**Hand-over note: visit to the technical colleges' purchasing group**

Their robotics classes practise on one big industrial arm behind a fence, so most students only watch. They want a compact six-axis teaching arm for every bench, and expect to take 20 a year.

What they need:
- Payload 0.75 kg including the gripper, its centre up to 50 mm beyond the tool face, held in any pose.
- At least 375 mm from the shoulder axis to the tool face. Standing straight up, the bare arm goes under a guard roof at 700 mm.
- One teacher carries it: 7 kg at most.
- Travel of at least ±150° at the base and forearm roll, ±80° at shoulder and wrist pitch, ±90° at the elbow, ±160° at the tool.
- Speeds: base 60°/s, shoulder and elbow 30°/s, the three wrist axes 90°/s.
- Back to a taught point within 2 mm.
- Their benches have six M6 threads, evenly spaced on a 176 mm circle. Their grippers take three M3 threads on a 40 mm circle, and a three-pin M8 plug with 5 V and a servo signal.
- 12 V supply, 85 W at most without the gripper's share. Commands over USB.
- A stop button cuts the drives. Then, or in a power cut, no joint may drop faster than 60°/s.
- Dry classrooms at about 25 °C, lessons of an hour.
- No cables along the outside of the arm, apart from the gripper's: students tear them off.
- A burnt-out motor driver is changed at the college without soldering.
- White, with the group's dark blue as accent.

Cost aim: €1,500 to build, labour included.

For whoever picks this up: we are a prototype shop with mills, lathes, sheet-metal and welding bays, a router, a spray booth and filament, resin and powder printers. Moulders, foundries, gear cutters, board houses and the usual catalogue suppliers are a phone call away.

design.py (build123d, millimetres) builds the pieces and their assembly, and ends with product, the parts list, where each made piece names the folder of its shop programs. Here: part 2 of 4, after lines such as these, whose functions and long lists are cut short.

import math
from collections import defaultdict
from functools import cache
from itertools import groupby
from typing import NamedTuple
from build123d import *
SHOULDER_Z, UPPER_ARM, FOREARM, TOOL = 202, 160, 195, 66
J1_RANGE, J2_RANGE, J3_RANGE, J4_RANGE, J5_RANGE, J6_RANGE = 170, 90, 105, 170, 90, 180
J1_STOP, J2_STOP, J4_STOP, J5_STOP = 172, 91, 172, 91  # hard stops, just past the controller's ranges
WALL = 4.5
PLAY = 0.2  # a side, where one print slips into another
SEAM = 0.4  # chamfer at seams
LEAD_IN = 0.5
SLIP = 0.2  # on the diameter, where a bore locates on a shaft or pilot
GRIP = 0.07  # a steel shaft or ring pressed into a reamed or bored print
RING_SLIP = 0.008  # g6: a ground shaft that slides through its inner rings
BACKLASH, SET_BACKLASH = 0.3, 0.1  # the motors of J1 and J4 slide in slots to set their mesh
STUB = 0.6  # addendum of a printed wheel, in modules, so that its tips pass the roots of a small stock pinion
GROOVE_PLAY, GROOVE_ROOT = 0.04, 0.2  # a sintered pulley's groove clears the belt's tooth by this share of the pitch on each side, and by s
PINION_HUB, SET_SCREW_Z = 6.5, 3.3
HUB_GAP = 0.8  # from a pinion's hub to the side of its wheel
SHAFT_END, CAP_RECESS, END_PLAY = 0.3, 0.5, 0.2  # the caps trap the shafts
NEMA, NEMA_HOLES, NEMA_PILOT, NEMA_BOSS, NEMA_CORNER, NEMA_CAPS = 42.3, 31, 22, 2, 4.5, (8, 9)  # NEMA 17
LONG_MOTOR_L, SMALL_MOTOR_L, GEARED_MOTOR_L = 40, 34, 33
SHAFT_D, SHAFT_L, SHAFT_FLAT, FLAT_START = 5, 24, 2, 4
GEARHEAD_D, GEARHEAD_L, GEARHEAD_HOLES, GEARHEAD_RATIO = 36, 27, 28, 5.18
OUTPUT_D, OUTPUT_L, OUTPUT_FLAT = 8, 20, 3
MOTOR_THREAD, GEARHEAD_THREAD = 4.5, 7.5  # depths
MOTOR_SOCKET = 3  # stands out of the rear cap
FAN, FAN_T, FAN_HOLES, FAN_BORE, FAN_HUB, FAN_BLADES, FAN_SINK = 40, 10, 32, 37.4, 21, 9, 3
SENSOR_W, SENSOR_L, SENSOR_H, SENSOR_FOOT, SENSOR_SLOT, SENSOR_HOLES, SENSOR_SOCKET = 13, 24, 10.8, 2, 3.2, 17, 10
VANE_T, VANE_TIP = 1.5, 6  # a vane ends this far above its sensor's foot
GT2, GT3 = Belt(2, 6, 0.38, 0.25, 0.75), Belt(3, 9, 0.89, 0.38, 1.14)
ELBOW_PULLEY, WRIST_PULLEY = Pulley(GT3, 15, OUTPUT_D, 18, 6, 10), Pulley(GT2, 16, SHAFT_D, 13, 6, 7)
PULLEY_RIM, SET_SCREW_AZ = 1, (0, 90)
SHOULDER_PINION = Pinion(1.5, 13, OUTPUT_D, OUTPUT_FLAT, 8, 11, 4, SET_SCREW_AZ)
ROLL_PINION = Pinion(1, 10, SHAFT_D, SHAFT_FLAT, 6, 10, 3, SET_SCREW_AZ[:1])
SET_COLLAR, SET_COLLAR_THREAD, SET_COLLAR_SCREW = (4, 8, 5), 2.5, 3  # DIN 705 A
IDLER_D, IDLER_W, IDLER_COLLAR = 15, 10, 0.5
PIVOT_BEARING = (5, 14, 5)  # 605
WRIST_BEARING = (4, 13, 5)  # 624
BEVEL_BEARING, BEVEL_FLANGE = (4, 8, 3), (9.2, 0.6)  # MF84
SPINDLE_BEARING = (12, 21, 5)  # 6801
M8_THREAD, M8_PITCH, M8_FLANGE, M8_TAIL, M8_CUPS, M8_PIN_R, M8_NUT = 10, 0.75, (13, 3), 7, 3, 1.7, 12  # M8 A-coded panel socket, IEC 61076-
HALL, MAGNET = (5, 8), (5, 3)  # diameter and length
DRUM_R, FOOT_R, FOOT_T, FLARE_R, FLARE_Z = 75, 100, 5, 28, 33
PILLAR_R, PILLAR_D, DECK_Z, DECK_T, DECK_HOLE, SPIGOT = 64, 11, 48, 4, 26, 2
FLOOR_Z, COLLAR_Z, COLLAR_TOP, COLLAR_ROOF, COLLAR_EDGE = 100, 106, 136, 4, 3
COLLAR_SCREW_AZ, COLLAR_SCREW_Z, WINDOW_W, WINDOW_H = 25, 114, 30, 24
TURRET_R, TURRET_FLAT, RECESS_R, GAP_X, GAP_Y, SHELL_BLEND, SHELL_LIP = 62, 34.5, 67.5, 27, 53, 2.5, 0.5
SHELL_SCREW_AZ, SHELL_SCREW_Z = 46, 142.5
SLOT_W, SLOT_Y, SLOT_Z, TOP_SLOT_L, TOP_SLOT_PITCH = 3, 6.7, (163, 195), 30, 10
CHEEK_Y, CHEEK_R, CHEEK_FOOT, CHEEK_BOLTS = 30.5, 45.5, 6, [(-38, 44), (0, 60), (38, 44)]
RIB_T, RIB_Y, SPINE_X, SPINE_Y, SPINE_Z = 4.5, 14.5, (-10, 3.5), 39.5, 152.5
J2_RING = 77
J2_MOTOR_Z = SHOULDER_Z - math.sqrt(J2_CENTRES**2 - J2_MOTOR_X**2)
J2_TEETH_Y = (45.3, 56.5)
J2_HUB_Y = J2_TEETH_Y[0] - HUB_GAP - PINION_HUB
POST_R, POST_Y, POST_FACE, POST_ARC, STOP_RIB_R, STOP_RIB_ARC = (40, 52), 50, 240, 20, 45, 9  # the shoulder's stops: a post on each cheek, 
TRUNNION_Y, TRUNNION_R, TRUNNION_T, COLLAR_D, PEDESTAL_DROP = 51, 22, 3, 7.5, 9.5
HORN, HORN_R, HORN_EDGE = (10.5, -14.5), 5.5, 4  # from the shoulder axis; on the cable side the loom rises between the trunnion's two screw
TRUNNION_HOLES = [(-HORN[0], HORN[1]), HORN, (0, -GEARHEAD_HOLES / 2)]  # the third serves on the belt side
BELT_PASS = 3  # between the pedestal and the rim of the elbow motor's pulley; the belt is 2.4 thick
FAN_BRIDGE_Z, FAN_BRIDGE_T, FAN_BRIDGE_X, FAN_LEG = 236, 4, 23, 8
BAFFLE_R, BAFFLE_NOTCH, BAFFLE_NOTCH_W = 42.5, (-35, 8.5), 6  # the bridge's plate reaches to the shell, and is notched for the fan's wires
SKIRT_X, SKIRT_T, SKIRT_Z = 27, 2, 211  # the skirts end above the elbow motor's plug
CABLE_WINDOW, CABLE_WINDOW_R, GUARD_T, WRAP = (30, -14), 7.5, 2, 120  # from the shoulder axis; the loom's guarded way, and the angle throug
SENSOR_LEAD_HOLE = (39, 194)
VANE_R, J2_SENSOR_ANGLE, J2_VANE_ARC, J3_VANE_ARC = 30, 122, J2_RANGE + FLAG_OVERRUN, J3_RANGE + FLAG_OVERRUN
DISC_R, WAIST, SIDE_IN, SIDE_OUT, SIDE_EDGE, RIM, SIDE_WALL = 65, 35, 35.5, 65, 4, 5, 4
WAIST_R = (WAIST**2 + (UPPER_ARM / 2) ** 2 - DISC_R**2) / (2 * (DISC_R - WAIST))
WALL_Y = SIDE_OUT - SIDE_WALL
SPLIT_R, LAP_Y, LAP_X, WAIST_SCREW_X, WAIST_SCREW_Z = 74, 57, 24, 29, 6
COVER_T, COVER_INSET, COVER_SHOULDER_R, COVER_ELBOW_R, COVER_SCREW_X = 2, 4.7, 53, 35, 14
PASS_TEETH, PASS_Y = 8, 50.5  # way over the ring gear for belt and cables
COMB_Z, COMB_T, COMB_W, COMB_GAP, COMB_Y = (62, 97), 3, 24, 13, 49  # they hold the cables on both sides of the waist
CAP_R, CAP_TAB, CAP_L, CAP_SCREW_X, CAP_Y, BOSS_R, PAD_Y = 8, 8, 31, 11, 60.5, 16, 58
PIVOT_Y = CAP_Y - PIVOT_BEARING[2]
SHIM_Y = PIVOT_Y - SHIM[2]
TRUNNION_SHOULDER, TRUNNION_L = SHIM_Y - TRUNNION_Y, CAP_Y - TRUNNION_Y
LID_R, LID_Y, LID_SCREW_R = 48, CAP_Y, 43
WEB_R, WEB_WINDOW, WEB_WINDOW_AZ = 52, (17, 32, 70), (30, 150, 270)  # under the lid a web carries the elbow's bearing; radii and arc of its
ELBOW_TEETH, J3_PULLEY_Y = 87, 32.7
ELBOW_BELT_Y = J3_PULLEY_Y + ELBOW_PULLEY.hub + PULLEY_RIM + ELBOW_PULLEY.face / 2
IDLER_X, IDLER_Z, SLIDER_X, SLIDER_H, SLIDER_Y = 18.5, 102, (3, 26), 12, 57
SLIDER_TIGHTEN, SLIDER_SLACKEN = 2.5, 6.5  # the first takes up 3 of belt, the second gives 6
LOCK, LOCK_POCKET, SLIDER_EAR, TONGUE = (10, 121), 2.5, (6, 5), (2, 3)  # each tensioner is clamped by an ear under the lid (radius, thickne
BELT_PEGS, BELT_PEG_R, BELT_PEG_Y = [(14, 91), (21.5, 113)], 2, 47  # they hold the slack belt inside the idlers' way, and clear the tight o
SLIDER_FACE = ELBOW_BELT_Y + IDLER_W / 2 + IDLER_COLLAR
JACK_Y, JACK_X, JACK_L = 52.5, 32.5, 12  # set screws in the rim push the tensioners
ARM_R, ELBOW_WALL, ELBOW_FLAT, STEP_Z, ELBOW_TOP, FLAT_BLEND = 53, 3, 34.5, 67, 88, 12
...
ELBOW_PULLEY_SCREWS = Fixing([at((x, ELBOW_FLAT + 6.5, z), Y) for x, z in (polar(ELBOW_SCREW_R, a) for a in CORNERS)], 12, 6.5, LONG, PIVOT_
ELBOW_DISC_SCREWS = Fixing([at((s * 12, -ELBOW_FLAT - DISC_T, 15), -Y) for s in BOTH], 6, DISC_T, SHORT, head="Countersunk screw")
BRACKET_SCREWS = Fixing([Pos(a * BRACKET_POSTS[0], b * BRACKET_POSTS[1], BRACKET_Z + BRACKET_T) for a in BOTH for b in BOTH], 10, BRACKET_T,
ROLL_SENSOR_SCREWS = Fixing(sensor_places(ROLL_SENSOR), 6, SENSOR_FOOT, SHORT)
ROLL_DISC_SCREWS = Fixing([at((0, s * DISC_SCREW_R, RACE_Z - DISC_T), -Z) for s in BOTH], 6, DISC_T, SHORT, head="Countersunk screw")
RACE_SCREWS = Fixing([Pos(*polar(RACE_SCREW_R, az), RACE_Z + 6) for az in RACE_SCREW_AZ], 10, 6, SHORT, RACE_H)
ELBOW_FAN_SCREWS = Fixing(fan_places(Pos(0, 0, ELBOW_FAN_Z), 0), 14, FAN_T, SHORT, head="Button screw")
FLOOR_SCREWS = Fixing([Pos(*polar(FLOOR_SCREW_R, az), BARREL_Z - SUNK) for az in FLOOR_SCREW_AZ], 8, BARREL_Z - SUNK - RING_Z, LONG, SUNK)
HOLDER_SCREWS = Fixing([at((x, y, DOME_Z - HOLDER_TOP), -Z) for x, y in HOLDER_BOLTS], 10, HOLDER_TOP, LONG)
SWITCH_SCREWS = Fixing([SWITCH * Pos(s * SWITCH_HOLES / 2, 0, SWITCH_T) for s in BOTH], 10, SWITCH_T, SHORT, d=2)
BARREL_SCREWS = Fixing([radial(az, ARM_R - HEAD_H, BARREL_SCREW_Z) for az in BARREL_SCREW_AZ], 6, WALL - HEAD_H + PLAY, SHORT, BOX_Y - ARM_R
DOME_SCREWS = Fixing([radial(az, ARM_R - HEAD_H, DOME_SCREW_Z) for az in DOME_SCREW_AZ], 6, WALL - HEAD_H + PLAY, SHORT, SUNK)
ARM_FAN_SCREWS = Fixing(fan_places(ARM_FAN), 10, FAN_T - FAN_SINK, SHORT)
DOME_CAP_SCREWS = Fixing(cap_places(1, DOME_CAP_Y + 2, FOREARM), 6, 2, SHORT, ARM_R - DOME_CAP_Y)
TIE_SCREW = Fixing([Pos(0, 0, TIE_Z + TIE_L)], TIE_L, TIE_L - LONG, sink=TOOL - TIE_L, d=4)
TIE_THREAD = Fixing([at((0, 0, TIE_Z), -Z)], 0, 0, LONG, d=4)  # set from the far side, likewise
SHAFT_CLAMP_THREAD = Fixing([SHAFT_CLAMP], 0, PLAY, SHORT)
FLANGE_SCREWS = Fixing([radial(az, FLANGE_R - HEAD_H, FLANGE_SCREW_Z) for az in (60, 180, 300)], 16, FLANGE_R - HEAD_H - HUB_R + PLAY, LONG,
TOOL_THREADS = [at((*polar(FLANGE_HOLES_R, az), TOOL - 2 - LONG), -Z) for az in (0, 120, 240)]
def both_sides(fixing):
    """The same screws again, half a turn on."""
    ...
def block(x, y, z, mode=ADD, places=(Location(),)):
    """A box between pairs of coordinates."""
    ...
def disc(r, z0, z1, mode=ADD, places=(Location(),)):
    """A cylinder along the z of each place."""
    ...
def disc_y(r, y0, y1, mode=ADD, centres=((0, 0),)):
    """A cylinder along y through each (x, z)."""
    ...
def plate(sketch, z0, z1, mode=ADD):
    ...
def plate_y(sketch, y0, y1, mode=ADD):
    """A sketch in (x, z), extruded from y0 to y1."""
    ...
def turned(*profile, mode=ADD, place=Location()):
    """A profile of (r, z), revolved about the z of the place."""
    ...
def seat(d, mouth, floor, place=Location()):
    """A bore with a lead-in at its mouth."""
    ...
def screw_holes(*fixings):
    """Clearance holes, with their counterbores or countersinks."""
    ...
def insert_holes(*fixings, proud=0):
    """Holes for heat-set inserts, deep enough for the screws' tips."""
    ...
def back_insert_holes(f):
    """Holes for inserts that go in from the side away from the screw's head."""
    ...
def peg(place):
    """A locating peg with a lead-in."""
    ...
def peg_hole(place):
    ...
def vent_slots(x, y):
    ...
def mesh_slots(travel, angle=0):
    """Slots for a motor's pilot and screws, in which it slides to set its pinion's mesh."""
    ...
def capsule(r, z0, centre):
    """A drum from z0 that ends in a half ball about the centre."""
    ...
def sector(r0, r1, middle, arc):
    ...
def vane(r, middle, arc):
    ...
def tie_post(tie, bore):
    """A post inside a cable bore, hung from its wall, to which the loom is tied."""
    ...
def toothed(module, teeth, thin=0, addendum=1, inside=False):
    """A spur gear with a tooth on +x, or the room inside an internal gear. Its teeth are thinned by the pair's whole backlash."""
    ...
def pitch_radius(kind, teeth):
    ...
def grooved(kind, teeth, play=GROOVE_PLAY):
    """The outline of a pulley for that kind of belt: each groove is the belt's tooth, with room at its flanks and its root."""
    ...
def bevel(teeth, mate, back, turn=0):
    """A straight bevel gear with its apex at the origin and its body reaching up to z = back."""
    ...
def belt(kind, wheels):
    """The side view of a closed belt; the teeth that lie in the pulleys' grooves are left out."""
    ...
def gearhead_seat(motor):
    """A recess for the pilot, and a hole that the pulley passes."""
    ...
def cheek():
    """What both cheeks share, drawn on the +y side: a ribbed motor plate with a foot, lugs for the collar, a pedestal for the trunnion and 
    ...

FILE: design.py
@cache
def make_belt_cheek():
    with BuildPart() as part:
        add(cheek())
        gearhead_seat(ELBOW_MOTOR)
        disc_y(ELBOW_PULLEY.d / 2 + BELT_PASS, SPINE_Y, TRUNNION_Y, CUT, [(0, SHOULDER_Z)])  # the belt's way over the pulley's rim
        block((-1.7, 1.7), (SPINE_Y, TRUNNION_Y), (SHOULDER_Z + TRUNNION_HOLES[2][1], SHOULDER_Z), CUT)
        disc_y(3.5, CHEEK_Y, TURRET_FLAT, CUT, [SENSOR_LEAD_HOLE])
        screw_holes(ELBOW_MOTOR_SCREWS, THROUGH_SCREW)
        insert_holes(TRUNNION_SCREWS, SHOULDER_SENSOR_SCREWS)
    return part.part


def loom_way(wall=0):
    """From the window round the front horn, and up to the shoulder axis."""
    half, leaves = HORN[0] - HORN_R + wall, Vector(HORN) + Vector(polar(HORN[0], 180 + WRAP))
    with BuildSketch() as way:
        with Locations(CABLE_WINDOW):
            Circle(CABLE_WINDOW_R + wall)
        SlotCenterPoint((leaves + Vector(CABLE_WINDOW)) / 2, leaves, 2 * half)
        add(Pos(HORN) * sector(HORN[0] - half, HORN[0] + half, 180 + WRAP / 2, WRAP))
        with Locations((0, HORN[1])):
            Rectangle(2 * half, -HORN[1], align=(Align.CENTER, Align.MIN))
    return way.sketch


@cache
def make_cable_cheek():
    """Its pedestal is a walled channel for the loom, which the trunnion's flange closes. All of it lies under the sweep of the loom's free span."""
    axis = Pos(0, SHOULDER_Z)
    with BuildSketch() as guard:
        Circle(TRUNNION_R)
        add(loom_way(GUARD_T))
        with Locations((HORN[0], HORN[1] - GUARD_T)):
            Rectangle(CABLE_WINDOW[0] - HORN[0], -HORN[1], align=Align.MIN)
        with Locations((0, -PEDESTAL_DROP)):  # collar and shell pass over it
            Rectangle(2 * (GAP_X - LEAD_IN), CHEEK_R, align=(Align.CENTER, Align.MAX), mode=KEEP)
        add(loom_way(), mode=CUT)
        fillet([v for v in guard.vertices().group_by(Axis.Y)[-1] if abs(v.X) < HORN[0]], HORN_EDGE)
        fillet([v for v in guard.vertices().group_by(Axis.Y)[-1] if abs(v.X) > HORN[0]] + guard.vertices().group_by(Axis.X)[-1], 0.6)
    with BuildPart() as part:
        add(cheek(), rotation=(0, 0, 180))
        block((-TRUNNION_R, TRUNNION_R), (-TURRET_FLAT, -TRUNNION_Y), (SHOULDER_Z + HORN[1], SHOULDER_Z), CUT)
        plate_y(axis * loom_way(), -TURRET_FLAT, -TRUNNION_Y, CUT)
        plate_y(axis * guard.sketch, -TURRET_FLAT, -TRUNNION_Y)
        seat(2 * CABLE_WINDOW_R, -CHEEK_Y, -TURRET_FLAT, at((CABLE_WINDOW[0], 0, SHOULDER_Z + CABLE_WINDOW[1]), Y))
        insert_holes(TRUNNION_SCREWS._replace(places=[HALF_TURN[-1] * p for p in TRUNNION_SCREWS.places]))
    return part.part


@cache
def make_fan_bridge():
    """Its plate closes off the top of the shell, so that the fan draws only through the slots; two skirts lead the air past the elbow motor onto the shoulder's."""
    top = FAN_BRIDGE_Z + FAN_BRIDGE_T
    with BuildPart() as bridge:
        disc(BAFFLE_R, FAN_BRIDGE_Z, top)
        block((-BAFFLE_R, BAFFLE_R), (-CHEEK_Y, CHEEK_Y), (FAN_BRIDGE_Z, top), KEEP)
        block((-BAFFLE_R, 0), (-BAFFLE_NOTCH_W / 2, BAFFLE_NOTCH_W / 2), (FAN_BRIDGE_Z, top), CUT, [Pos(BAFFLE_NOTCH)])
        block((SKIRT_X, SKIRT_X + SKIRT_T), (-CHEEK_Y, CHEEK_Y), (SKIRT_Z, FAN_BRIDGE_Z), places=HALF_TURN.values())
        for a, b in square(2):
            block((a * FAN_BRIDGE_X, a * (FAN_BRIDGE_X - FAN_LEG)), (b * CHEEK_Y, b * (CHEEK_Y - FAN_LEG)), (FAN_BRIDGE_Z - 7, FAN_BRIDGE_Z))
        disc(FAN_BORE / 2, FAN_BRIDGE_Z, top, CUT)
        insert_holes(both_sides(FAN_BRIDGE_SCREWS), TURRET_FAN_SCREWS)
    return bridge.part


@cache
def make_collar():
    roof, bore = COLLAR_TOP - COLLAR_ROOF, TURRET_R - WALL - PLAY
    with BuildPart() as lugs:  # they stand inside the shell
        block((-4.5, 4.5), (roof - SHELL_SCREW_Z, 4.5), (-9, 0), places=both_sides(SHELL_SCREWS).places)
        disc(bore, roof, SHOULDER_Z, KEEP)
        disc_y(RECESS_R, -DRUM_R, DRUM_R, CUT, [(0, SHOULDER_Z)])
    with BuildPart() as collar:
        disc(DRUM_R, COLLAR_Z, COLLAR_TOP)
        fillet(collar.edges().group_by(Axis.Z)[-1], COLLAR_EDGE)
        seat(2 * (DRUM_R - WALL), COLLAR_Z, roof)
        add(lugs.part)
        with BuildSketch() as opening:
            Circle(bore + PLAY)
            Rectangle(2 * DRUM_R, 2 * (TURRET_FLAT + PLAY), mode=KEEP)
            Rectangle(2 * GAP_X, 2 * GAP_Y)
        plate(opening.sketch, roof, SHOULDER_Z, CUT)
        block((TURRET_R, DRUM_R), (-WINDOW_W / 2, WINDOW_W / 2), (COLLAR_Z, COLLAR_Z + WINDOW_H), CUT)
        block((-0.5, 0.5), (DRUM_R - 0.6, DRUM_R), (COLLAR_Z, COLLAR_Z + 3), CUT)  # home mark
        screw_holes(both_sides(COLLAR_SCREWS))
        insert_holes(SHELL_SCREWS, proud=1)
    return collar.part


@cache
def make_turret_shell():
    with BuildPart() as shell:
        add(capsule(TURRET_R, COLLAR_TOP, SHOULDER_Z))
        with BuildSketch(Plane.XZ):  # its foot blends into the collar
            with Locations((0, COLLAR_TOP)):
                Rectangle(TURRET_R + SHELL_BLEND, SHELL_LIP + SHELL_BLEND, align=Align.MIN)
            with Locations((TURRET_R + SHELL_BLEND, COLLAR_TOP + SHELL_LIP + SHELL_BLEND)):
                Circle(SHELL_BLEND, mode=CUT)
        revolve(axis=Axis.Z)
        add(capsule(TURRET_R - WALL, COLLAR_TOP, SHOULDER_Z), mode=CUT)
        for s in BOTH:
            disc_y(RECESS_R, s * TURRET_FLAT, s * DRUM_R, CUT, [(0, SHOULDER_Z)])
            block((-DRUM_R, DRUM_R), (s * SLOT_Y - SLOT_W / 2, s * SLOT_Y + SLOT_W / 2), SLOT_Z, CUT)
        block((-GAP_X, GAP_X), (-DRUM_R, DRUM_R), (COLLAR_TOP, J2_MOTOR_Z), CUT)
        block((-TOP_SLOT_L / 2, TOP_SLOT_L / 2), (-SLOT_W / 2, SLOT_W / 2), (FAN_BRIDGE_Z, SHOULDER_Z + TURRET_R), CUT, [Pos(0, (k - 1.5) * TOP_SLOT_PITCH) for k in range(4)])
        screw_holes(SHELL_SCREWS)
    return shell.part


@cache
def make_trunnion():
    with BuildPart() as trunnion:
        disc(TRUNNION_R, 0, TRUNNION_T)
        chamfer(trunnion.edges().filter_by(GeomType.CIRCLE), SHAFT_END)
        disc(COLLAR_D / 2, 0, TRUNNION_SHOULDER)
        disc(PIVOT_BEARING[0] / 2, 0, TRUNNION_L)
        chamfer(trunnion.edges().group_by(Axis.Z)[-1], SHAFT_END)
        screw_holes(Fixing([Pos(x, -z, TRUNNION_T) for x, z in TRUNNION_HOLES], 8, TRUNNION_T, head="Countersunk screw"))
    return trunnion.part


# ---- Upper arm
def figure_eight(inset=0):
    """The outline of a side: two discs and a waist."""
    r, middle = DISC_R - inset, UPPER_ARM / 2
    x, z = polar(r, math.degrees(math.atan2(middle, WAIST + WAIST_R)))
    with BuildSketch() as outline:
        with BuildLine():
            ThreePointArc((-x, z), (0, -r), (x, z))
            ThreePointArc((x, z), (WAIST - inset, middle), (x, UPPER_ARM - z))
            ThreePointArc((x, UPPER_ARM - z), (0, UPPER_ARM + r), (-x, UPPER_ARM - z))
            ThreePointArc((-x, UPPER_ARM - z), (inset - WAIST, middle), (-x, z))
        make_face()
    return outline.sketch


def between_laps(inset, narrow=0):
    """The room inside a side, narrowed at the waist by the blocks that the screws pass through."""
    with BuildSketch() as room:
        add(figure_eight(inset))
        with Locations(*[(s * (LAP_X - narrow + WAIST / 2), UPPER_ARM / 2) for s in BOTH]):
            RectangleRounded(WAIST, 2 * (WAIST_SCREW_Z + 3.5 + narrow), 3, mode=CUT)
    return room.sketch


def cap_outline(z, more=0):
    with BuildSketch() as outline:
        with Locations((0, z)):
            Circle(CAP_R + more)
            Rectangle(CAP_L + 2 * more, CAP_TAB + 2 * more)
    return outline.sketch


def pivot(side, z):
    """Boss, bearing seat and cap pocket in a side."""
    place = at((0, 0, z), Y * side)
    disc(BOSS_R, PIVOT_Y - 1, WALL_Y, places=[place])
    plate_y(cap_outline(z, PLAY), side * CAP_Y, side * SIDE_OUT, CUT)
    seat(PIVOT_BEARING[1] - GRIP, CAP_Y, PIVOT_Y, place)
    disc(PIVOT_BEARING[1] / 2 - 1.5, PIVOT_Y - 1, PIVOT_Y, CUT, [place])
    insert_holes(CAP_SCREWS[side, z])


def side_half(side, z):
    """The half of a side's tray about the axis at z. The halves lap at the waist, where one reaches over the other on the outside."""
    covered = 0 if side > 0 else UPPER_ARM
    gap = PLAY / 2 if z == covered else -PLAY / 2
    with BuildPart() as under:
        plate_y(figure_eight(-1), 0, side * LAP_Y)
        disc_y(SPLIT_R + gap, 0, side * SIDE_OUT, CUT, [(0, UPPER_ARM - covered)])
        block((-SPLIT_R, SPLIT_R), (0, side * SIDE_OUT), (UPPER_ARM - covered, UPPER_ARM - covered + side * UPPER_ARM), CUT)
        disc_y(SPLIT_R - gap, 0, side * (SIDE_OUT + 1), centres=[(0, covered)])
    with BuildPart() as tray:
        plate_y(figure_eight(), side * SIDE_IN, side * SIDE_OUT)
        fillet(tray.faces().sort_by(Axis.Y)[-1 if side > 0 else 0].edges(), SIDE_EDGE)
        plate_y(between_laps(RIM), side * SIDE_IN, side * WALL_Y, CUT)
        plate_y(between_laps(COVER_INSET - 2 * PLAY), side * SIDE_IN, side * (SIDE_IN + COVER_T), CUT)
        add(under.part, mode=KEEP if z == covered else CUT)
        screw_holes(WAIST_SCREWS[side])
    return tray.part


def comb(z):
    """A fork for the cables, which the inner cover closes."""
    block((-COMB_W / 2, COMB_W / 2), (-WALL_Y, -SIDE_IN - COVER_T - LEAD_IN), (z, z + COMB_T))
    block((-COMB_GAP / 2, COMB_GAP / 2), (-COMB_Y, -SIDE_IN), (z, z + COMB_T), CUT)


def shoulder_half(side):
    step = 360 / J2_RING
    with BuildPart() as ring:
        disc_y(DISC_R - 2, side * J2_TEETH_Y[0], side * WALL_Y)
        plate_y(toothed(SHOULDER_PINION.module, J2_RING, BACKLASH, STUB, inside=True), side * J2_TEETH_Y[0], side * WALL_Y, CUT)
        plate_y(sector(BOSS_R, DISC_R, step * round(90 / step), step * PASS_TEETH), 0, side * PASS_Y, CUT)
        plate_y(sector(STOP_RIB_R, DISC_R - 2, 90 + side * (POST_FACE - J2_STOP - STOP_RIB_ARC / 2 - 90), STOP_RIB_ARC), side * J2_HUB_Y, side * WALL_Y)  # it meets the cheek's post
    with BuildPart() as half:
        add([side_half(side, 0), ring.part])
        pivot(side, 0)
    return half.part


@cache
def make_belt_side_shoulder():
    with BuildPart() as half:
        add(shoulder_half(1))
        turned((BOSS_R, PAD_Y), (VANE_R, PAD_Y), (VANE_R, WALL_Y), (BOSS_R, WALL_Y), place=at((0, 0, 0), Y))
        insert_holes(SHOULDER_DISC_SCREWS)
    return half.part


@cache
def make_cable_side_shoulder():
    with BuildPart() as half:
        add(shoulder_half(-1))
        comb(COMB_Z[0])
    return half.part


def lock_slots(width):
    """The travel of the tensioners' lock screws."""
    with BuildSketch() as slots:
        with Locations(*[(s * (LOCK[0] + (SLIDER_SLACKEN - SLIDER_TIGHTEN) / 2), LOCK[1]) for s in BOTH]):
            SlotCenterToCenter(SLIDER_SLACKEN + SLIDER_TIGHTEN, width)
    return slots.sketch


@cache
def make_belt_side_elbow():
    """It carries the elbow's bearing itself, so that the belt is tightened and its tensioners are locked with the lid off."""
    hub, edge = at((0, 0, UPPER_ARM), Y), IDLER_Z - SLIDER_H / 2 - PLAY
    rail, lip = edge - TONGUE[0], SLIDER_Y - TONGUE[1] - PLAY
    with BuildPart() as half:
        add(side_half(1, UPPER_ARM))
        disc(WEB_R, SLIDER_Y, WALL_Y, places=[hub])
        disc(4.5, PIVOT_Y - 1, LID_Y, places=[at((p.position.X, 0, p.position.Z), Y) for p in LID_SCREWS.places])
        # Track for the two tensioners, with a lip over their tongues, and a boss in each rim for its jack screw
        block((-WAIST, WAIST), (SLIDER_Y, WALL_Y), (rail, LOCK[1]))
        block((-LAP_X + 1, LAP_X - 1), (lip - 2.5, WALL_Y), (rail - 2.5, rail))
        block((-LAP_X + 1, LAP_X - 1), (lip - 2.5, lip), (rail, edge))
        for s in BOTH:
            block((s * JACK_X, s * (JACK_X + 4)), (JACK_Y - 4, WALL_Y), (IDLER_Z - 4, IDLER_Z + 4))
        pivot(1, UPPER_ARM)
        seat(2 * LID_R + PLAY, SIDE_OUT, LID_Y, hub)
        for az in WEB_WINDOW_AZ:
            plate_y(Pos(0, UPPER_ARM) * sector(*WEB_WINDOW[:2], az, WEB_WINDOW[2]), SLIDER_Y, LID_Y, CUT)
        plate_y(lock_slots(3 + 2 * PLAY), SLIDER_Y, LID_Y, CUT)
        disc(2, -SHORT, 2, CUT, JACKS.values())
        disc(1.7, -JACK_L, 0, CUT, JACKS.values())
        insert_holes(LID_SCREWS)
    return half.part


@cache
def make_cable_side_elbow():
    with BuildPart() as half:
        add(side_half(-1, UPPER_ARM))
        block((-SENSOR_W / 2 - 1, SENSOR_SOCKET), (-SENSOR_L / 2 - 1, SENSOR_L / 2 + 1), (PAD_Y - WALL_Y, 0), places=[ELBOW_SENSOR])
        pivot(-1, UPPER_ARM)
        comb(COMB_Z[1])
        insert_holes(ELBOW_SENSOR_SCREWS)
    return half.part


@cache
def make_elbow_lid():
    with BuildPart() as lid:
        disc_y(LID_R - PLAY / 2, LID_Y, SIDE_OUT, centres=[(0, UPPER_ARM)])
        chamfer(lid.edges().filter_by(GeomType.CIRCLE), SEAM)
        plate_y(cap_outline(UPPER_ARM, PLAY), LID_Y, SIDE_OUT, CUT)
        plate_y(lock_slots(WASHER_D + 1), LID_Y, LID_Y + LOCK_POCKET, CUT)
        screw_holes(LID_SCREWS)
    return lid.part


@cache
def make_pivot_cap():
    with BuildPart() as cap:
        plate_y(cap_outline(0), CAP_Y, SIDE_OUT)
        disc_y(PIVOT_BEARING[1] / 2 - 2, CAP_Y, CAP_Y + CAP_RECESS, CUT)  # it bears on the outer ring only
        screw_holes(CAP_SCREWS[1, 0])
    return cap.part


@cache
def make_inner_cover():
    with BuildPart() as cover:
        plate_y(between_laps(COVER_INSET, 2 * PLAY), SIDE_IN, SIDE_IN + COVER_T)
        disc_y(COVER_SHOULDER_R, SIDE_IN, SIDE_OUT, CUT)
        disc_y(COVER_ELBOW_R, SIDE_IN, SIDE_OUT, CUT, [(0, UPPER_ARM)])
        screw_holes(COVER_SCREWS)
    return cover.part

@cache
def make_belt_cover():
    """The inner cover of the belt side."""
    with BuildPart() as cover:
        add(make_inner_cover())
        for s in BOTH:
            for x, z in BELT_PEGS:
                turned((0, SIDE_IN + COVER_T), (BELT_PEG_R + 1, SIDE_IN + COVER_T), (BELT_PEG_R, SIDE_IN + COVER_T + 1), (BELT_PEG_R, BELT_PEG_Y - 1), (BELT_PEG_R - 1, BELT_PEG_Y), (0, BELT_PEG_Y),
                       place=at((s * x, 0, z), Y))
    return cover.part


@cache
def make_bridge():
    with BuildPart() as bridge:
        plate_y(figure_eight(), -SIDE_IN, SIDE_IN)
        disc_y(SPLIT_R, -SIDE_IN, SIDE_IN, CUT, [(0, 0), (0, UPPER_ARM)])
        disc(ARM_R + 0.7, 0, ELBOW_TOP, CUT, [Pos(0, 0, UPPER_ARM) * Rot(0, s * J3_RANGE, 0) for s in BOTH])  # room for the folded elbow
        insert_holes(*WAIST_SCREWS.values(), both_sides(COVER_SCREWS))
    return bridge.part


def tensioner(side):
    """A block under the idler, with a tongue along its lower edge and an ear that reaches over the pulley's rim to the lock screw."""
    ends, low, high = [side * x for x in SLIDER_X], IDLER_Z - SLIDER_H / 2, IDLER_Z + SLIDER_H / 2
    with BuildPart() as slider:
        block(ends, (SLIDER_FACE, SLIDER_Y), (low, high))
        chamfer(slider.edges().filter_by(Axis.Y).group_by(Axis.Z)[0].sort_by(Axis.X)[-1 if side > 0 else 0], 2)  # backed off, it clears the rim
        block((ends[0], side * IDLER_X), (SLIDER_Y - TONGUE[1], SLIDER_Y), (low - TONGUE[0], low))
        with BuildSketch() as ear:
            Polygon(*[(side * x, z) for x, z in ((SLIDER_X[0], high), (SLIDER_X[1], high), (LOCK[0] + SLIDER_EAR[0], LOCK[1] + SLIDER_EAR[0]), (SLIDER_X[0], LOCK[1] + SLIDER_EAR[0]))][::side], align=None)
            fillet(ear.vertices().group_by(Axis.Y)[-1], 3)
        plate_y(ear.sketch, SLIDER_Y - SLIDER_EAR[1], SLIDER_Y)
        insert_holes(IDLER_SCREWS[side], LOCK_SCREWS[side])
    return slider.part


@cache
def make_front_tensioner():
    return tensioner(1)


@cache
def make_rear_tensioner():
    return tensioner(-1)


@cache
def make_shoulder_sensor_disc():
    with BuildPart() as ring:
        disc_y(VANE_R + VANE_T, PAD_Y - DISC_T, PAD_Y)
        disc_y(BOSS_R + PLAY, PAD_Y - DISC_T, PAD_Y, CUT)
        plate_y(vane(VANE_R, 90 - J2_SENSOR_ANGLE - J2_VANE_ARC / 2, J2_VANE_ARC), TURRET_FLAT + VANE_TIP, PAD_Y)  # its edge marks home
        screw_holes(SHOULDER_DISC_SCREWS)
    return ring.part


def shaft(d, half):
    with BuildPart() as rod:
        Cylinder(d / 2, 2 * half)
        chamfer(rod.edges().filter_by(GeomType.CIRCLE), SHAFT_END)
    return rod.part


@cache
def make_elbow_shaft():
    return shaft(PIVOT_BEARING[0], CAP_Y + CAP_RECESS - END_PLAY)


# ---- Elbow body
@cache
def make_elbow_body():
    inner, flat = ARM_R - ELBOW_WALL, ELBOW_FLAT - ELBOW_WALL
    with BuildPart() as room:
        add(capsule(inner, ELBOW_TOP, 0))
        for s in BOTH:
            block((-ARM_R, ARM_R), (s * flat, s * ARM_R), (-ARM_R, RACE_Z), CUT)
        disc(BALL_R + 2 * RACE_GAP, RACE_Z - LEDGE_RELIEF, RACE_Z)  # the ledges seat the outer race only, and clear the column
        turned((FAN_BORE / 2, -ARM_R), (ARM_R, -ARM_R), (ARM_R, ELBOW_FAN_Z - FAN_T), (FAN_BORE / 2, ELBOW_FAN_Z - FAN_T), mode=CUT)  # the fan's seat
    with BuildPart() as body:
        add(capsule(ARM_R, STEP_Z, 0))
        for s in BOTH:
            block((-ARM_R, ARM_R), (s * ELBOW_FLAT, s * ARM_R), (-ARM_R, STEP_Z), CUT)
        fillet([edge for face in body.faces().filter_by(Axis.Y) for edge in face.edges() if edge.center().Z < STEP_Z - 1], FLAT_BLEND)
        disc(ARM_R, STEP_Z, ELBOW_TOP, places=[Rot(0, 0, 90)])
        add(room.part, mode=CUT)
        plate(vent_slots(0, 0), -ARM_R - 1, ELBOW_FAN_Z, CUT)
        extrude(Plane.YZ * vent_slots(0, ELBOW_VENT_Z), amount=ARM_R + 1, dir=X, mode=CUT)
        seat(2 * inner, ELBOW_TOP, ELBOW_TOP - 1)
        for a, b in square(2):  # posts for the motor bracket
            block((a * (BRACKET_POSTS[0] - 4.5), a * (BRACKET_POSTS[0] + 4.5)), (b * (BRACKET_POSTS[1] - 4), b * flat), (BRACKET_Z - 12, BRACKET_Z))
        disc_y(ELBOW_SCREW_R + 5, ELBOW_BORES[1][0], flat)
        disc_y(8, -ELBOW_BORES[-1][0], -flat)
        disc(4.5, -DISC_T - 8, -DISC_T - 1, places=ELBOW_DISC_SCREWS.places)
        seat(ELBOW_PILOT + SLIP, ELBOW_FLAT, ELBOW_BORES[1][1], at((0, 0, 0), Y))
        disc_y((PIVOT_BEARING[0] - GRIP) / 2, -ARM_R, ARM_R, CUT)
        with BuildSketch() as window:
            with Locations((0, ELBOW_WINDOW_Z)):
                RectangleRounded(*ELBOW_WINDOW, 4)
        plate_y(window.sketch, -flat, -ELBOW_FLAT, CUT)
        insert_holes(ELBOW_PULLEY_SCREWS, ELBOW_DISC_SCREWS, BRACKET_SCREWS, RACE_SCREWS, ELBOW_FAN_SCREWS)
    return body.part


@cache
def make_elbow_pulley():
    axis, rim = at((0, 0, 0), Y), pitch_radius(GT3, ELBOW_TEETH) + 1.2
    low, high = ELBOW_BELT_Y - ELBOW_PULLEY.face / 2, ELBOW_BELT_Y + ELBOW_PULLEY.face / 2
    with BuildPart() as pulley:
        turned((0, ELBOW_FLAT - SPIGOT), (ELBOW_PILOT / 2 - LEAD_IN, ELBOW_FLAT - SPIGOT), (ELBOW_PILOT / 2, ELBOW_FLAT - SPIGOT + LEAD_IN), (ELBOW_PILOT / 2, ELBOW_FLAT), (ELBOW_SCREW_R + 6, ELBOW_FLAT),
               (ELBOW_SCREW_R + 6, low - 1.5), (rim, low - 1.5), (rim, low), (0, low), place=axis)
        plate_y(grooved(GT3, ELBOW_TEETH), low, high)
        turned((0, high), (rim, high), (rim, high + 1.5), (10, high + 1.5), (COLLAR_D / 2, SHIM_Y - 1.5), (COLLAR_D / 2, SHIM_Y), (0, SHIM_Y), place=axis)
        turned((ELBOW_SCREW_R + 6, low + 3), (rim - 6, low + 3), (rim - 6, SHIM_Y), (ELBOW_SCREW_R + 6, SHIM_Y), mode=CUT, place=axis)  # a web between hub and rim
        disc_y((PIVOT_BEARING[0] + SLIP) / 2, 0, PIVOT_Y, CUT)
        screw_holes(ELBOW_PULLEY_SCREWS)
    return pulley.part


@cache
def make_elbow_sensor_disc():
    with BuildPart() as part:
        plate_y(sector(4, VANE_R + VANE_T, 90, 130), -ELBOW_FLAT, -ELBOW_FLAT - DISC_T)
        turned((0, ELBOW_FLAT), (7, ELBOW_FLAT), (6, PIVOT_Y - 4), (COLLAR_D / 2, SHIM_Y - 1.5), (COLLAR_D / 2, SHIM_Y), (0, SHIM_Y), place=at((0, 0, 0), -Y))
        plate_y(vane(VANE_R, 90, J3_VANE_ARC), -ELBOW_FLAT, VANE_TIP - PAD_Y)  # its edge marks home
        disc_y((PIVOT_BEARING[0] + SLIP) / 2, 0, -PIVOT_Y, CUT)
        screw_holes(ELBOW_DISC_SCREWS)
    return part.part


@cache
def make_roll_bracket():
    top = BRACKET_Z + BRACKET_T
    with BuildPart() as bracket:
        with BuildSketch() as outline:
            Circle(ARM_R - ELBOW_WALL - PLAY)
            Rectangle(2 * ARM_R, 2 * (ELBOW_FLAT - ELBOW_WALL - PLAY), mode=KEEP)
            with Locations((-6, 0)):
                RectangleRounded(22, 22, 6, mode=CUT)
            with Locations((-ARM_R, 0)):
                Circle(17, mode=CUT)
        plate(outline.sketch, BRACKET_Z, top)
        block((-SENSOR_W / 2, SENSOR_W / 2), (-SENSOR_L / 2 - 1, SENSOR_L / 2 + 1), (top - J4_SENSOR_Z, 0), places=[ROLL_SENSOR])
        extrude(ROLL_MOTOR * mesh_slots(J4_MESH_SLOT, 90), amount=BRACKET_T, mode=CUT)
        screw_holes(BRACKET_SCREWS)
        insert_holes(ROLL_SENSOR_SCREWS)
    return bracket.part


def ball_track(relief=0):
    with Locations((0, 0, BALL_Z)):
        Torus(BALL_R, TRACK_R + relief, mode=CUT, rotation=(0, 0, 180))


@cache
def make_outer_race():
    half, top = PLUG_HEAD / 2 + PLAY, RACE_Z + RACE_H
    with BuildPart() as race:
        turned((BALL_R + RACE_GAP, RACE_Z), (RACE_R - LEAD_IN, RACE_Z), (RACE_R, RACE_Z + LEAD_IN), (RACE_R, top - RACE_REBATE), (RACE_LIP_R, top - RACE_REBATE), (RACE_LIP_R, top), (BALL_R + RACE_GAP, top))
        plate(sector(RACE_LIP_R - 1, RACE_R - LEAD_IN, 180, 180 - J4_STOP), top - RACE_REBATE, RING_Z - RACE_GAP)  # the forearm's stop
        disc(FILL_D / 2, 0, ARM_R, CUT, [FILL_HOLE])
        block((-half, half), (-half, half), (PLUG_HEAD_R, ARM_R), CUT, [FILL_HOLE])
        ball_track()
        screw_holes(RACE_SCREWS)
    return race.part


@cache
def make_race_plug():
    """Its piece of the track is relieved, so that it guides the balls past the hole and never bears on them. Its square head keeps it in line, and the elbow body's wall traps it."""
    with BuildPart() as plug:
        disc((FILL_D - SLIP) / 2, BALL_R + 2.5, PLUG_HEAD_R, places=[FILL_HOLE])
        chamfer(plug.edges().group_by(Axis.Y)[0], SHAFT_END)
        block((-PLUG_HEAD / 2, PLUG_HEAD / 2), (-PLUG_HEAD / 2, PLUG_HEAD / 2), (PLUG_HEAD_R, ARM_R), places=[FILL_HOLE])
        disc(RACE_R, RACE_Z, RACE_Z + RACE_H, KEEP)
        ball_track(PLUG_RELIEF)
    return plug.part


@cache
def make_roll_column():
    race, top = BALL_R - RACE_GAP, RACE_Z + RACE_H
    with BuildPart() as column:
        plate(toothed(ROLL_PINION.module, J4_GEAR, SET_BACKLASH, STUB), *J4_TEETH_Z)
        turned((0, J4_TEETH_Z[1]), (COLUMN_R, J4_TEETH_Z[1]), (COLUMN_R, RACE_Z), (race, RACE_Z), (race, top), (COLUMN_LAND, top), (COLUMN_LAND, RING_Z), (COLUMN_PILOT, RING_Z),
               (COLUMN_PILOT, RING_Z + SPIGOT), (COLUMN_PILOT - LEAD_IN, RING_Z + SPIGOT + LEAD_IN), (0, RING_Z + SPIGOT + LEAD_IN))
        seat(2 * COLUMN_BORE, J4_TEETH_Z[0], BARREL_Z)
        ball_track()
        tie_post(COLUMN_TIE, COLUMN_BORE)
        insert_holes(FLOOR_SCREWS, ROLL_DISC_SCREWS)
    return column.part


@cache
def make_roll_sensor_disc():
    with BuildPart() as ring:
        disc(J4_VANE_R + VANE_T, RACE_Z - DISC_T, RACE_Z)
        disc(ROLL_PINION.module * (J4_GEAR / 2 + STUB) + PLAY, RACE_Z - DISC_T, RACE_Z, CUT)  # it passes over the teeth
        plate(vane(J4_VANE_R, 90, 180), J4_SENSOR_Z + VANE_TIP, RACE_Z)
        screw_holes(ROLL_DISC_SCREWS)
    return ring.part


# ---- Forearm
@cache
def make_forearm_floor():
    bore = ARM_R - WALL - PLAY
    with BuildPart() as floor:
        block((-LUG_W / 2, LUG_W / 2), (BARREL_Z - BARREL_SCREW_Z, 4.5), (-8, 0), places=BARREL_SCREWS.places)
        disc(bore, BARREL_Z, DOME_Z, KEEP)
        turned((COLUMN_PILOT + SLIP / 2, RING_Z), (ARM_R - SEAM, RING_Z), (ARM_R, RING_Z + SEAM), (ARM_R, BARREL_Z), (COLUMN_PILOT + 2, BARREL_Z), (COLUMN_PILOT + SLIP / 2, BARREL_Z - 2))
        plate(sector(RACE_LIP_R + 1, RACE_R - 1, 0, 180 - J4_STOP), RACE_Z + RACE_H - RACE_REBATE + RACE_GAP, RING_Z)  # it meets the stop on the outer race
        sockets = [turn * Pos(WRIST_MOTOR_X, HOLDER_Y - SMALL_MOTOR_L + NEMA_CAPS[1] / 2) for turn in HALF_TURN.values()]
        block((-PLUG_POCKET[0] / 2, PLUG_POCKET[0] / 2), (-PLUG_POCKET[1] / 2, PLUG_POCKET[1] / 2), (POCKET_Z, BARREL_Z), CUT, sockets)
        block((-LEAD_GROOVE[0] / 2, LEAD_GROOVE[0] / 2), (-LEAD_GROOVE[1], 0), (POCKET_Z, BARREL_Z), CUT, sockets)
        screw_holes(FLOOR_SCREWS)
        insert_holes(BARREL_SCREWS, proud=1)
    return floor.part


def lug_ways():
    """Room for the barrel's lugs to pass."""
    inner = ARM_R - WALL
    block((inner - PLAY - LUG_T - LEAD_IN, ARM_R), (-LUG_W / 2 - LEAD_IN, LUG_W / 2 + LEAD_IN), (BARREL_Z, FOREARM), CUT, [Rot(0, 0, az) for az in DOME_SCREW_AZ])


@cache
def make_motor_holder():
    """It hangs from the dome by a ribbed flange, which the belt's pull presses against its three seats."""
    left, right, face = WRIST_MOTOR_X - NEMA / 2, WRIST_MOTOR_X + NEMA / 2, HOLDER_Y + HOLDER_T
    ear, under, back, end = HALF_TURN[-1] * SWITCH, DOME_Z - HOLDER_TOP, HOLDER_Y + LEAD_IN, HOLDER_BOLTS[0][0] - HOLDER_BOSS[0] / 2
    with BuildPart() as holder:
        block((left, right), (HOLDER_Y, face), (WRIST_MOTOR_Z - NEMA / 2 - MOTOR_TIGHTEN, DOME_Z))
        with BuildSketch() as flange:
            Polygon((HOLDER_RIBS[0][0], back), (right, back), (right, ARM_R), (end, ARM_R), (end, HOLDER_BOLTS[0][1] - HOLDER_BOSS[0] / 2), align=None)
        plate(flange.sketch, under, DOME_Z)
        for x0, x1, y, z in HOLDER_RIBS:
            with BuildSketch(Plane.YZ.offset(x0)) as rib:
                Polygon((back, z), (face, z), (y, under), (back, under), align=None)
            extrude(rib.sketch, amount=x1 - x0, dir=X)
        block(BELT_WINDOW, (WRIST_BELT_Y - GT2.width / 2 - 1, WRIST_BELT_Y + GT2.width / 2 + 1), (under, DOME_Z), CUT)
        peg(Pos(*HOLDER_PEG, DOME_Z))
        # Ear for the wrist's home switch
        block((right - 12, right), (HOLDER_Y, EAR_Y), (under, ear.position.Z))
        block((-6.5, 6.5), (-3.5, 3.5), (-EAR_Y - SWITCH_Y, 0), places=[ear])
        disc(ARM_R - WALL - LEAD_IN, BARREL_Z, FOREARM, KEEP)
        lug_ways()
        with BuildSketch() as slots:  # the motor slides up to take its belt, and down to tighten it
            with Locations((WRIST_MOTOR_X, WRIST_MOTOR_Z + (MOTOR_SLACKEN - MOTOR_TIGHTEN) / 2)):
                SlotCenterToCenter(MOTOR_SLACKEN + MOTOR_TIGHTEN, NEMA_PILOT + PLAY, rotation=90)
                with Locations(*MOTOR_HOLES):
                    SlotCenterToCenter(MOTOR_SLACKEN + MOTOR_TIGHTEN, 3.4, rotation=90)
        plate_y(slots.sketch, HOLDER_Y, ARM_R, CUT)
        screw_holes(HOLDER_SCREWS)
        insert_holes(SWITCH_SCREWS._replace(places=[HALF_TURN[-1] * p for p in SWITCH_SCREWS.places]))
    return holder.part


@cache
def make_barrel():
    inner, fans = ARM_R - WALL, [turn * ARM_FAN for turn in HALF_TURN.values()]
    with BuildPart() as lugs:  # they stand inside the dome
        for az in DOME_SCREW_AZ:
            with BuildSketch(Plane.XZ.rotated((0, 0, az))):
                Polygon((inner + 1, DOME_Z - 10), (inner + 1, DOME_SCREW_Z + 4.5), (inner - PLAY - LUG_T, DOME_SCREW_Z + 4.5), (inner - PLAY - LUG_T, DOME_Z - 4), align=None)
            extrude(amount=LUG_W / 2, both=True)
        turned((inner - PLAY, DOME_Z), (ARM_R, DOME_Z), (ARM_R, FOREARM), (inner - PLAY, FOREARM), mode=CUT)
    with BuildPart() as boss:  # a flat for the tool socket's nut
        block((-M8_THREAD, M8_THREAD), (BARREL_Z - TOOL_SOCKET_Z, M8_THREAD - 2), (TOOL_SOCKET_BOSS - TOOL_SOCKET_R, 0), places=[TOOL_SOCKET])
    with BuildPart() as barrel:
        turned((0, BARREL_Z), (ARM_R, BARREL_Z), (ARM_R, DOME_Z - SEAM), (ARM_R - SEAM, DOME_Z), (0, DOME_Z))
        for fan in fans:
            with BuildSketch(Plane(fan).offset(-FAN_T)):
                Rectangle(BOX_FOOT, BOX_FOOT)
            with BuildSketch(Plane(fan).offset(FAN_T)):
                Rectangle(BOX_TOP, BOX_TOP)
            loft(ruled=True)
        fillet([edge for edge in barrel.edges() if abs(math.hypot((edge @ 0.5).X, (edge @ 0.5).Y) - ARM_R) < 0.01 and abs((edge @ 0.5).X) < BOX_FOOT / 2], BOX_BLEND)
        seat(2 * inner, BARREL_Z, DOME_Z)
        add([lugs.part, boss.part])
        disc(M8_FLANGE[0] / 2 + PLAY, 0, WALL, CUT, [TOOL_SOCKET])
        disc((M8_THREAD + SLIP) / 2, -M8_TAIL, 0, CUT, [TOOL_SOCKET])
        block((-FAN / 2 - PLAY, FAN / 2 + PLAY), (-FAN / 2 - PLAY, FAN / 2 + PLAY), (0, FAN_T), CUT, fans)
        disc(FAN_BORE / 2, -FAN_T, 0, CUT, fans)
        block((-FAN_LEAD_X - 2, -FAN_LEAD_X + 2), (-FAN / 2 - 2.5, -FAN / 2 + 4), (-FAN_T, 4), CUT, fans)
        screw_holes(BARREL_SCREWS)
        insert_holes(both_sides(ARM_FAN_SCREWS), DOME_SCREWS, proud=1)
    return barrel.part


@cache
def make_dome():
    axes, way = [at((0, 0, FOREARM), Y * s) for s in BOTH], DOME_CAP_Y + 2 * CAP_RECESS - END_PLAY
    with BuildPart() as room:
        add(capsule(ARM_R - WALL, DOME_Z, FOREARM))
        disc(BOSS_R, WRIST_PIVOT_Y - 1, ARM_R, CUT, axes)
        disc(HALL[0], 0, ARM_R, CUT, [HALL_SWITCH])
        for s in BOTH:  # lugs that stop the carrier's dog
            plate_y(Pos(0, FOREARM) * sector(DOG_R[0] + 1, ARM_R, 90 + s * (J5_STOP + (DOG_ARC + STOP_LUG_ARC) / 2), STOP_LUG_ARC), -CARRIER_W / 2 - DOG_GAP, -DOG_Y - 1, CUT)
    with BuildPart() as seats:  # three for each motor holder, clear of the way by which the gears come in
        half, height = HOLDER_BOSS[0] / 2, (DOME_Z, DOME_Z + HOLDER_BOSS[1])
        for x, y in HOLDER_BOLTS:
            block((x - half, x + half), (y - half, ARM_R), height, places=HALF_TURN.values())
        block((HOLDER_PEG[0] - half, ARM_R), (HOLDER_PEG[1] - half, HOLDER_PEG[1] + half), height, places=HALF_TURN.values())
        disc(ARM_R - WALL + 1, *height, KEEP)
        lug_ways()
    with BuildPart() as dome:
        add(capsule(ARM_R, DOME_Z, FOREARM))
        chamfer(dome.edges().group_by(Axis.Z)[0], SEAM)
        add(room.part, mode=CUT)
        add(seats.part)
        for turn in HALF_TURN.values():
            peg_hole(turn * Pos(*HOLDER_PEG, DOME_Z))
        seat(HALL[0] + SLIP, 0, HALL[1], HALL_SWITCH)
        block((-SHAFT_WAY / 2, SHAFT_WAY / 2), (-way, way), (FOREARM - BOSS_R - 1, FOREARM), CUT)  # the cross shaft's ends come up through the bosses
        disc(SHAFT_WAY / 2, 0, way, CUT, axes)
        with BuildSketch(Plane.YZ):
            with Locations((0, DOME_SLOT_END + ARM_R)):
                SlotOverall(2 * ARM_R, DOME_SLOT, rotation=90)
        extrude(amount=ARM_R + 1, both=True, mode=CUT)
        for s, axis in zip(BOTH, axes):
            plate_y(cap_outline(FOREARM, PLAY), s * DOME_CAP_Y, s * (ARM_R + 1), CUT)
            seat(WRIST_BEARING[1] - GRIP, DOME_CAP_Y, WRIST_PIVOT_Y, axis)
        disc(WRIST_BEARING[1] / 2 - 1.5, 0, WRIST_PIVOT_Y, CUT, axes)
        screw_holes(DOME_SCREWS)
        insert_holes(both_sides(DOME_CAP_SCREWS), both_sides(HOLDER_SCREWS))
    return dome.part


@cache
def make_dome_cap():
    with BuildPart() as cap:
        plate_y(cap_outline(FOREARM), DOME_CAP_Y, ARM_R + 1)
        add(capsule(ARM_R, DOME_Z, FOREARM).rotate(Axis.Z, 90), mode=KEEP)
        disc_y(WRIST_BEARING[1] / 2 - 2, DOME_CAP_Y, DOME_CAP_Y + CAP_RECESS, CUT, [(0, FOREARM)])
        screw_holes(DOME_CAP_SCREWS)
    return cap.part


# ---- Wrist, drawn about the wrist centre
@cache
def make_carrier():
    half, nose = CARRIER_W / 2, CARRIER_NOSE
    home = 90 + SWITCH_ANGLE - math.degrees(math.asin(LEVER_TIP_X / (CARRIER_R + LEVER_TIP_R)))
    with BuildPart() as carrier:
        disc_y(CARRIER_R, -half, half)
        chamfer(carrier.edges().filter_by(GeomType.CIRCLE), 1)
        with BuildSketch() as cam:  # the rim is lower over one half of the travel, and the ramp marks home
            with BuildLine():
                start, end = home + CAM_RAMP, 540 - home - CAM_RAMP
                ThreePointArc(*[polar(CAM_R, a) for a in (start, 270, end)])
                Polyline(polar(CAM_R, start), polar(CARRIER_R + PLAY, start - 2 * CAM_RAMP), (-ARM_R, -ARM_R), (ARM_R, -ARM_R), polar(CARRIER_R + PLAY, end + 2 * CAM_RAMP), polar(CAM_R, end))
            make_face()
        plate_y(cam.sketch, -half, half, CUT)
        disc_y(NOSE_R, -nose, nose)
        plate_y(sector(*DOG_R, 90, DOG_ARC), -half, -DOG_Y)  # it meets the lugs in the dome
        with BuildSketch() as windows:
            with Locations((0, sum(CARRIER_WINDOW[1:]) / 2)):  # for the output bevel
                RectangleRounded(CARRIER_WINDOW[0], CARRIER_WINDOW[2] - CARRIER_WINDOW[1], 2)
            for middle in (200, 270, 340):
                add(sector(CARRIER_HUB, CAM_R - 3, middle, 58))
        plate_y(windows.sketch, -half, half, CUT)
        disc_y(WRIST_BEARING[0] / 2, -nose, nose, CUT)
        for s in BOTH:
            turned((0, nose), (WRIST_BEARING[0] / 2 + SHAFT_END, nose), (0, nose - WRIST_BEARING[0] / 2 - SHAFT_END), mode=CUT, place=at((0, 0, 0), Y * s))
        disc(1.7, -CARRIER_HUB, 0, CUT, [SHAFT_CLAMP])
        disc(3, 0, CARRIER_R, CUT, [SHAFT_CLAMP])  # for the insert and the key
        insert_holes(SHAFT_CLAMP_THREAD, proud=1)
        disc(SPINDLE_BEARING[1] / 2 - 1.5, CARRIER_WINDOW[2], CARRIER_R, CUT)
        seat(SPINDLE_BEARING[1] - GRIP, CARRIER_WINDOW[2], SPINDLE_Z[0] + SPINDLE_BEARING[2])
        seat(SPINDLE_BEARING[1] - GRIP, CARRIER_R, SPINDLE_Z[1])
    return carrier.part


@cache
def make_side_bevel():
    low, high, rim = WRIST_BELT_Y - WRIST_PULLEY.face / 2, WRIST_BELT_Y + WRIST_PULLEY.face / 2, pitch_radius(GT2, WRIST_TEETH) + 1.5
    with BuildPart() as gear:
        add(bevel(SIDE_BEVEL, OUTPUT_BEVEL, low - 1.2, 180 / SIDE_BEVEL))
        disc(rim, low - 1.2, low)
        plate(grooved(GT2, WRIST_TEETH), low, high)
        disc(rim, high, BEVEL_BACK)
        disc(BEVEL_FLANGE[0] / 2 + 1, 0, BEVEL_Y[0], CUT)
        disc(BEVEL_FLANGE[0] / 2 + 1, BEVEL_Y[1], BEVEL_BACK, CUT)
        disc((BEVEL_BEARING[1] - GRIP) / 2, BEVEL_Y[0], BEVEL_Y[1], CUT)
    return gear.part


def hexagon(across, corner=0):
    with BuildSketch() as outline:
        RegularPolygon(across / 2, 6, major_radius=False)
        if corner:
            fillet(outline.vertices(), corner)
    return outline.sketch


@cache
def make_output_bevel():
    with BuildPart() as gear:
        add(bevel(OUTPUT_BEVEL, SIDE_BEVEL, HEX_Z + 1))
        turned((0, HEX_Z), (10, HEX_Z), (10, SPINDLE_Z[0] - 2), (NECK_R, SPINDLE_Z[0] - 1), (NECK_R, SPINDLE_Z[0]), (0, SPINDLE_Z[0]))
        plate(hexagon(HEX, HEX_CORNER), HEX_Z, SPINDLE_Z[0], CUT)
        screw_holes(TIE_SCREW._replace(sink=0))
        back_insert_holes(TIE_THREAD)
    return gear.part


@cache
def make_tool_spindle():
    stem, shoulder = SPINDLE_BEARING[0] / 2, SPINDLE_Z[1] + SPINDLE_BEARING[2]
    with BuildPart() as spindle:
        turned((0, SPINDLE_Z[0]), (stem - LEAD_IN, SPINDLE_Z[0]), (stem, SPINDLE_Z[0] + LEAD_IN), (stem, shoulder), (NECK_R, shoulder), (NECK_R, CARRIER_R + 1), (NECK_R + 2, CARRIER_R + 3), (NECK_R + 2, HUB_Z[0]),
               (HUB_R, HUB_Z[0]), (HUB_R, HUB_Z[1] - LEAD_IN), (HUB_R - LEAD_IN, HUB_Z[1]), (0, HUB_Z[1]))
        plate(hexagon(HEX + GRIP, HEX_CORNER), HEX_TIP, SPINDLE_Z[0])  # the tie screw draws it into the bevel, where it has no play
        chamfer(spindle.edges().group_by(Axis.Z)[0], LEAD_IN)
        screw_holes(TIE_SCREW)
        insert_holes(FLANGE_SCREWS, proud=1)
    return spindle.part


@cache
def make_tool_flange():
    with BuildPart() as flange:
        disc(FLANGE_R, FLANGE_Z, TOOL)
        chamfer(flange.edges().filter_by(GeomType.CIRCLE), SEAM)
        seat(2 * HUB_R + PLAY, FLANGE_Z, HUB_Z[1])
        disc(2, -LONG, TOOL, CUT, TOOL_THREADS)  # the inserts go in from behind
        disc(1.7, -TOOL, 0, CUT, TOOL_THREADS)
        disc((MAGNET[0] + SLIP) / 2, 0, MAGNET[1], CUT, [FLANGE_MAGNET])
        screw_holes(FLANGE_SCREWS)
    return flange.part


@cache
def make_cross_shaft():
    return shaft(WRIST_BEARING[0] - RING_SLIP, DOME_CAP_Y + CAP_RECESS - END_PLAY)

# ---- Bought parts, to their catalogue sizes
def motor_slice(z0, z1):
    with BuildSketch() as outline:
        Rectangle(NEMA, NEMA)
        chamfer(outline.vertices(), NEMA_CORNER)
    plate(outline.sketch, z0, z1)


@cache
def make_motor_case(length, geared=False):
    """End caps, pilot and the socket for the lead; the shaft points to +z."""
    face = -GEARHEAD_L if geared else 0
    with BuildPart() as case:
        motor_slice(face - NEMA_CAPS[0], face)
        motor_slice(face - length, face - length + NEMA_CAPS[1])
        block((-8, 8), (-NEMA / 2 - MOTOR_SOCKET, 0), (face - length + 1, face - length + 8))
        if geared:
            disc(GEARHEAD_D / 2, face, 0)
        disc(NEMA_PILOT / 2, 0, NEMA_BOSS)
        disc((OUTPUT_D if geared else SHAFT_D) / 2 + 0.1, -7, NEMA_BOSS, CUT)
        disc(1.5, -(GEARHEAD_THREAD if geared else MOTOR_THREAD), 0, CUT, [Pos(x, y) for x, y in (GEARHEAD_THREADS if geared else MOTOR_HOLES)])
    return case.part


@cache
def make_motor_stator(length, geared=False):
    face = -GEARHEAD_L if geared else 0
    with BuildPart() as stator:
        motor_slice(face - length + NEMA_CAPS[1], face - NEMA_CAPS[0])
    return stator.part


@cache
def make_motor_shaft(d, length, flat):
    with BuildPart() as rod:
        disc(d / 2, -6.8, length)
        chamfer(rod.edges().group_by(Axis.Z)[-1], SHAFT_END)
        block((flat, d), (-d, d), (FLAT_START, length), CUT)
    return rod.part


@cache
def make_motor_pulley(size):
    low, top = size.hub + PULLEY_RIM, size.hub + PULLEY_RIM + size.face
    with BuildPart() as pulley:
        disc(size.d / 2, 0, low)
        plate(grooved(size.belt, size.teeth, GROOVE_PLAY / 2), low, top)
        disc(size.d / 2, top, top + PULLEY_RIM)
        disc(size.bore / 2, 0, top + PULLEY_RIM, CUT)
        disc(1.5, 0, size.d, CUT, [radial(az, 0, size.hub / 2) for az in SET_SCREW_AZ])
    return pulley.part


@cache
def make_pinion(size):
    top = PINION_HUB + HUB_GAP + size.face
    with BuildPart() as wheel:
        disc(size.hub_r, 0, PINION_HUB)
        plate(toothed(size.module, size.teeth), PINION_HUB, top)
        disc(size.bore / 2, 0, top, CUT)
        disc(size.thread / 2, 0, size.hub_r, CUT, [radial(az, 0, SET_SCREW_Z) for az in size.screw_az])
    return wheel.part


ELBOW_WHEELS = [(0, 0, pitch_radius(GT3, ELBOW_PULLEY.teeth)), (IDLER_X, IDLER_Z, -IDLER_D / 2 - GT3.back), (0, UPPER_ARM, pitch_radius(GT3, ELBOW_TEETH)), (-IDLER_X, IDLER_Z, -IDLER_D / 2 - GT3.back)]
WRIST_WHEELS = [(WRIST_MOTOR_X, WRIST_MOTOR_Z, pitch_radius(GT2, WRIST_PULLEY.teeth)), (0, FOREARM, pitch_radius(GT2, WRIST_TEETH))]


@cache
def make_elbow_belt():
    with BuildPart() as loop:
        plate_y(belt(GT3, ELBOW_WHEELS), ELBOW_BELT_Y - GT3.width / 2, ELBOW_BELT_Y + GT3.width / 2)
    return loop.part


@cache
def make_wrist_belt():
    with BuildPart() as loop:
        plate_y(belt(GT2, WRIST_WHEELS), WRIST_BELT_Y - GT2.width / 2, WRIST_BELT_Y + GT2.width / 2)
    return loop.part


@cache
def make_idler_wheel():
    """It has no rims, so that it slides in behind the belt; both pulleys guide the belt."""
    with BuildPart() as wheel:
        disc(IDLER_D / 2, IDLER_COLLAR, IDLER_COLLAR + IDLER_W)
        chamfer(wheel.edges().filter_by(GeomType.CIRCLE), SEAM)
        disc(3.1, 0, IDLER_COLLAR + IDLER_W, CUT)
    return wheel.part


@cache
def make_idler_sleeve():
    with BuildPart() as sleeve:
        turned((1.55, 0), (3, 0), (3, IDLER_W + IDLER_COLLAR), (1.55, IDLER_W + IDLER_COLLAR))
    return sleeve.part


def ring_split(size):
    return size[0] / 2 + 0.16 * (size[1] - size[0])


def ball_row(size, play=0, mode=ADD):
    """The balls where they run in the inner ring's groove, as one ring."""
    with Locations((0, 0, size[2] / 2)):
        Torus(ring_split(size) + 0.1, 0.08 * (size[1] - size[0]) + play, mode=mode)


@cache
def make_inner_ring(size):
    with BuildPart() as ring:
        turned((size[0] / 2, 0), (ring_split(size), 0), (ring_split(size), size[2]), (size[0] / 2, size[2]))
        chamfer(ring.edges().filter_by(GeomType.CIRCLE).group_by(SortBy.RADIUS)[0], min(0.3, size[2] / 20))
        ball_row(size, 0.04, CUT)
    return ring.part


@cache
def make_outer_ring(size, flange=None):
    """The outer ring, with balls and shields."""
    with BuildPart() as ring:
        disc(size[1] / 2, 0, size[2])
        chamfer(ring.edges().filter_by(GeomType.CIRCLE), 0.15 if flange else 0.3)
        if flange:
            disc(flange[0] / 2, 0, flange[1])
        disc(ring_split(size) + 0.1, 0, size[2], CUT)
        ball_row(size)
        for z in (0, size[2] - 0.2):
            disc(size[1] / 2 - 0.12 * (size[1] - size[0]), z, z + 0.2, CUT)
    return ring.part


@cache
def make_set_collar():
    with BuildPart() as collar:
        disc(SET_COLLAR[1] / 2, 0, SET_COLLAR[2])
        chamfer(collar.edges().filter_by(GeomType.CIRCLE), SHAFT_END)
        disc(SET_COLLAR[0] / 2, 0, SET_COLLAR[2], CUT)
        disc(SET_COLLAR_THREAD / 2, 0, SET_COLLAR[1], CUT, [radial(0, 0, SET_COLLAR[2] / 2)])
    return collar.part
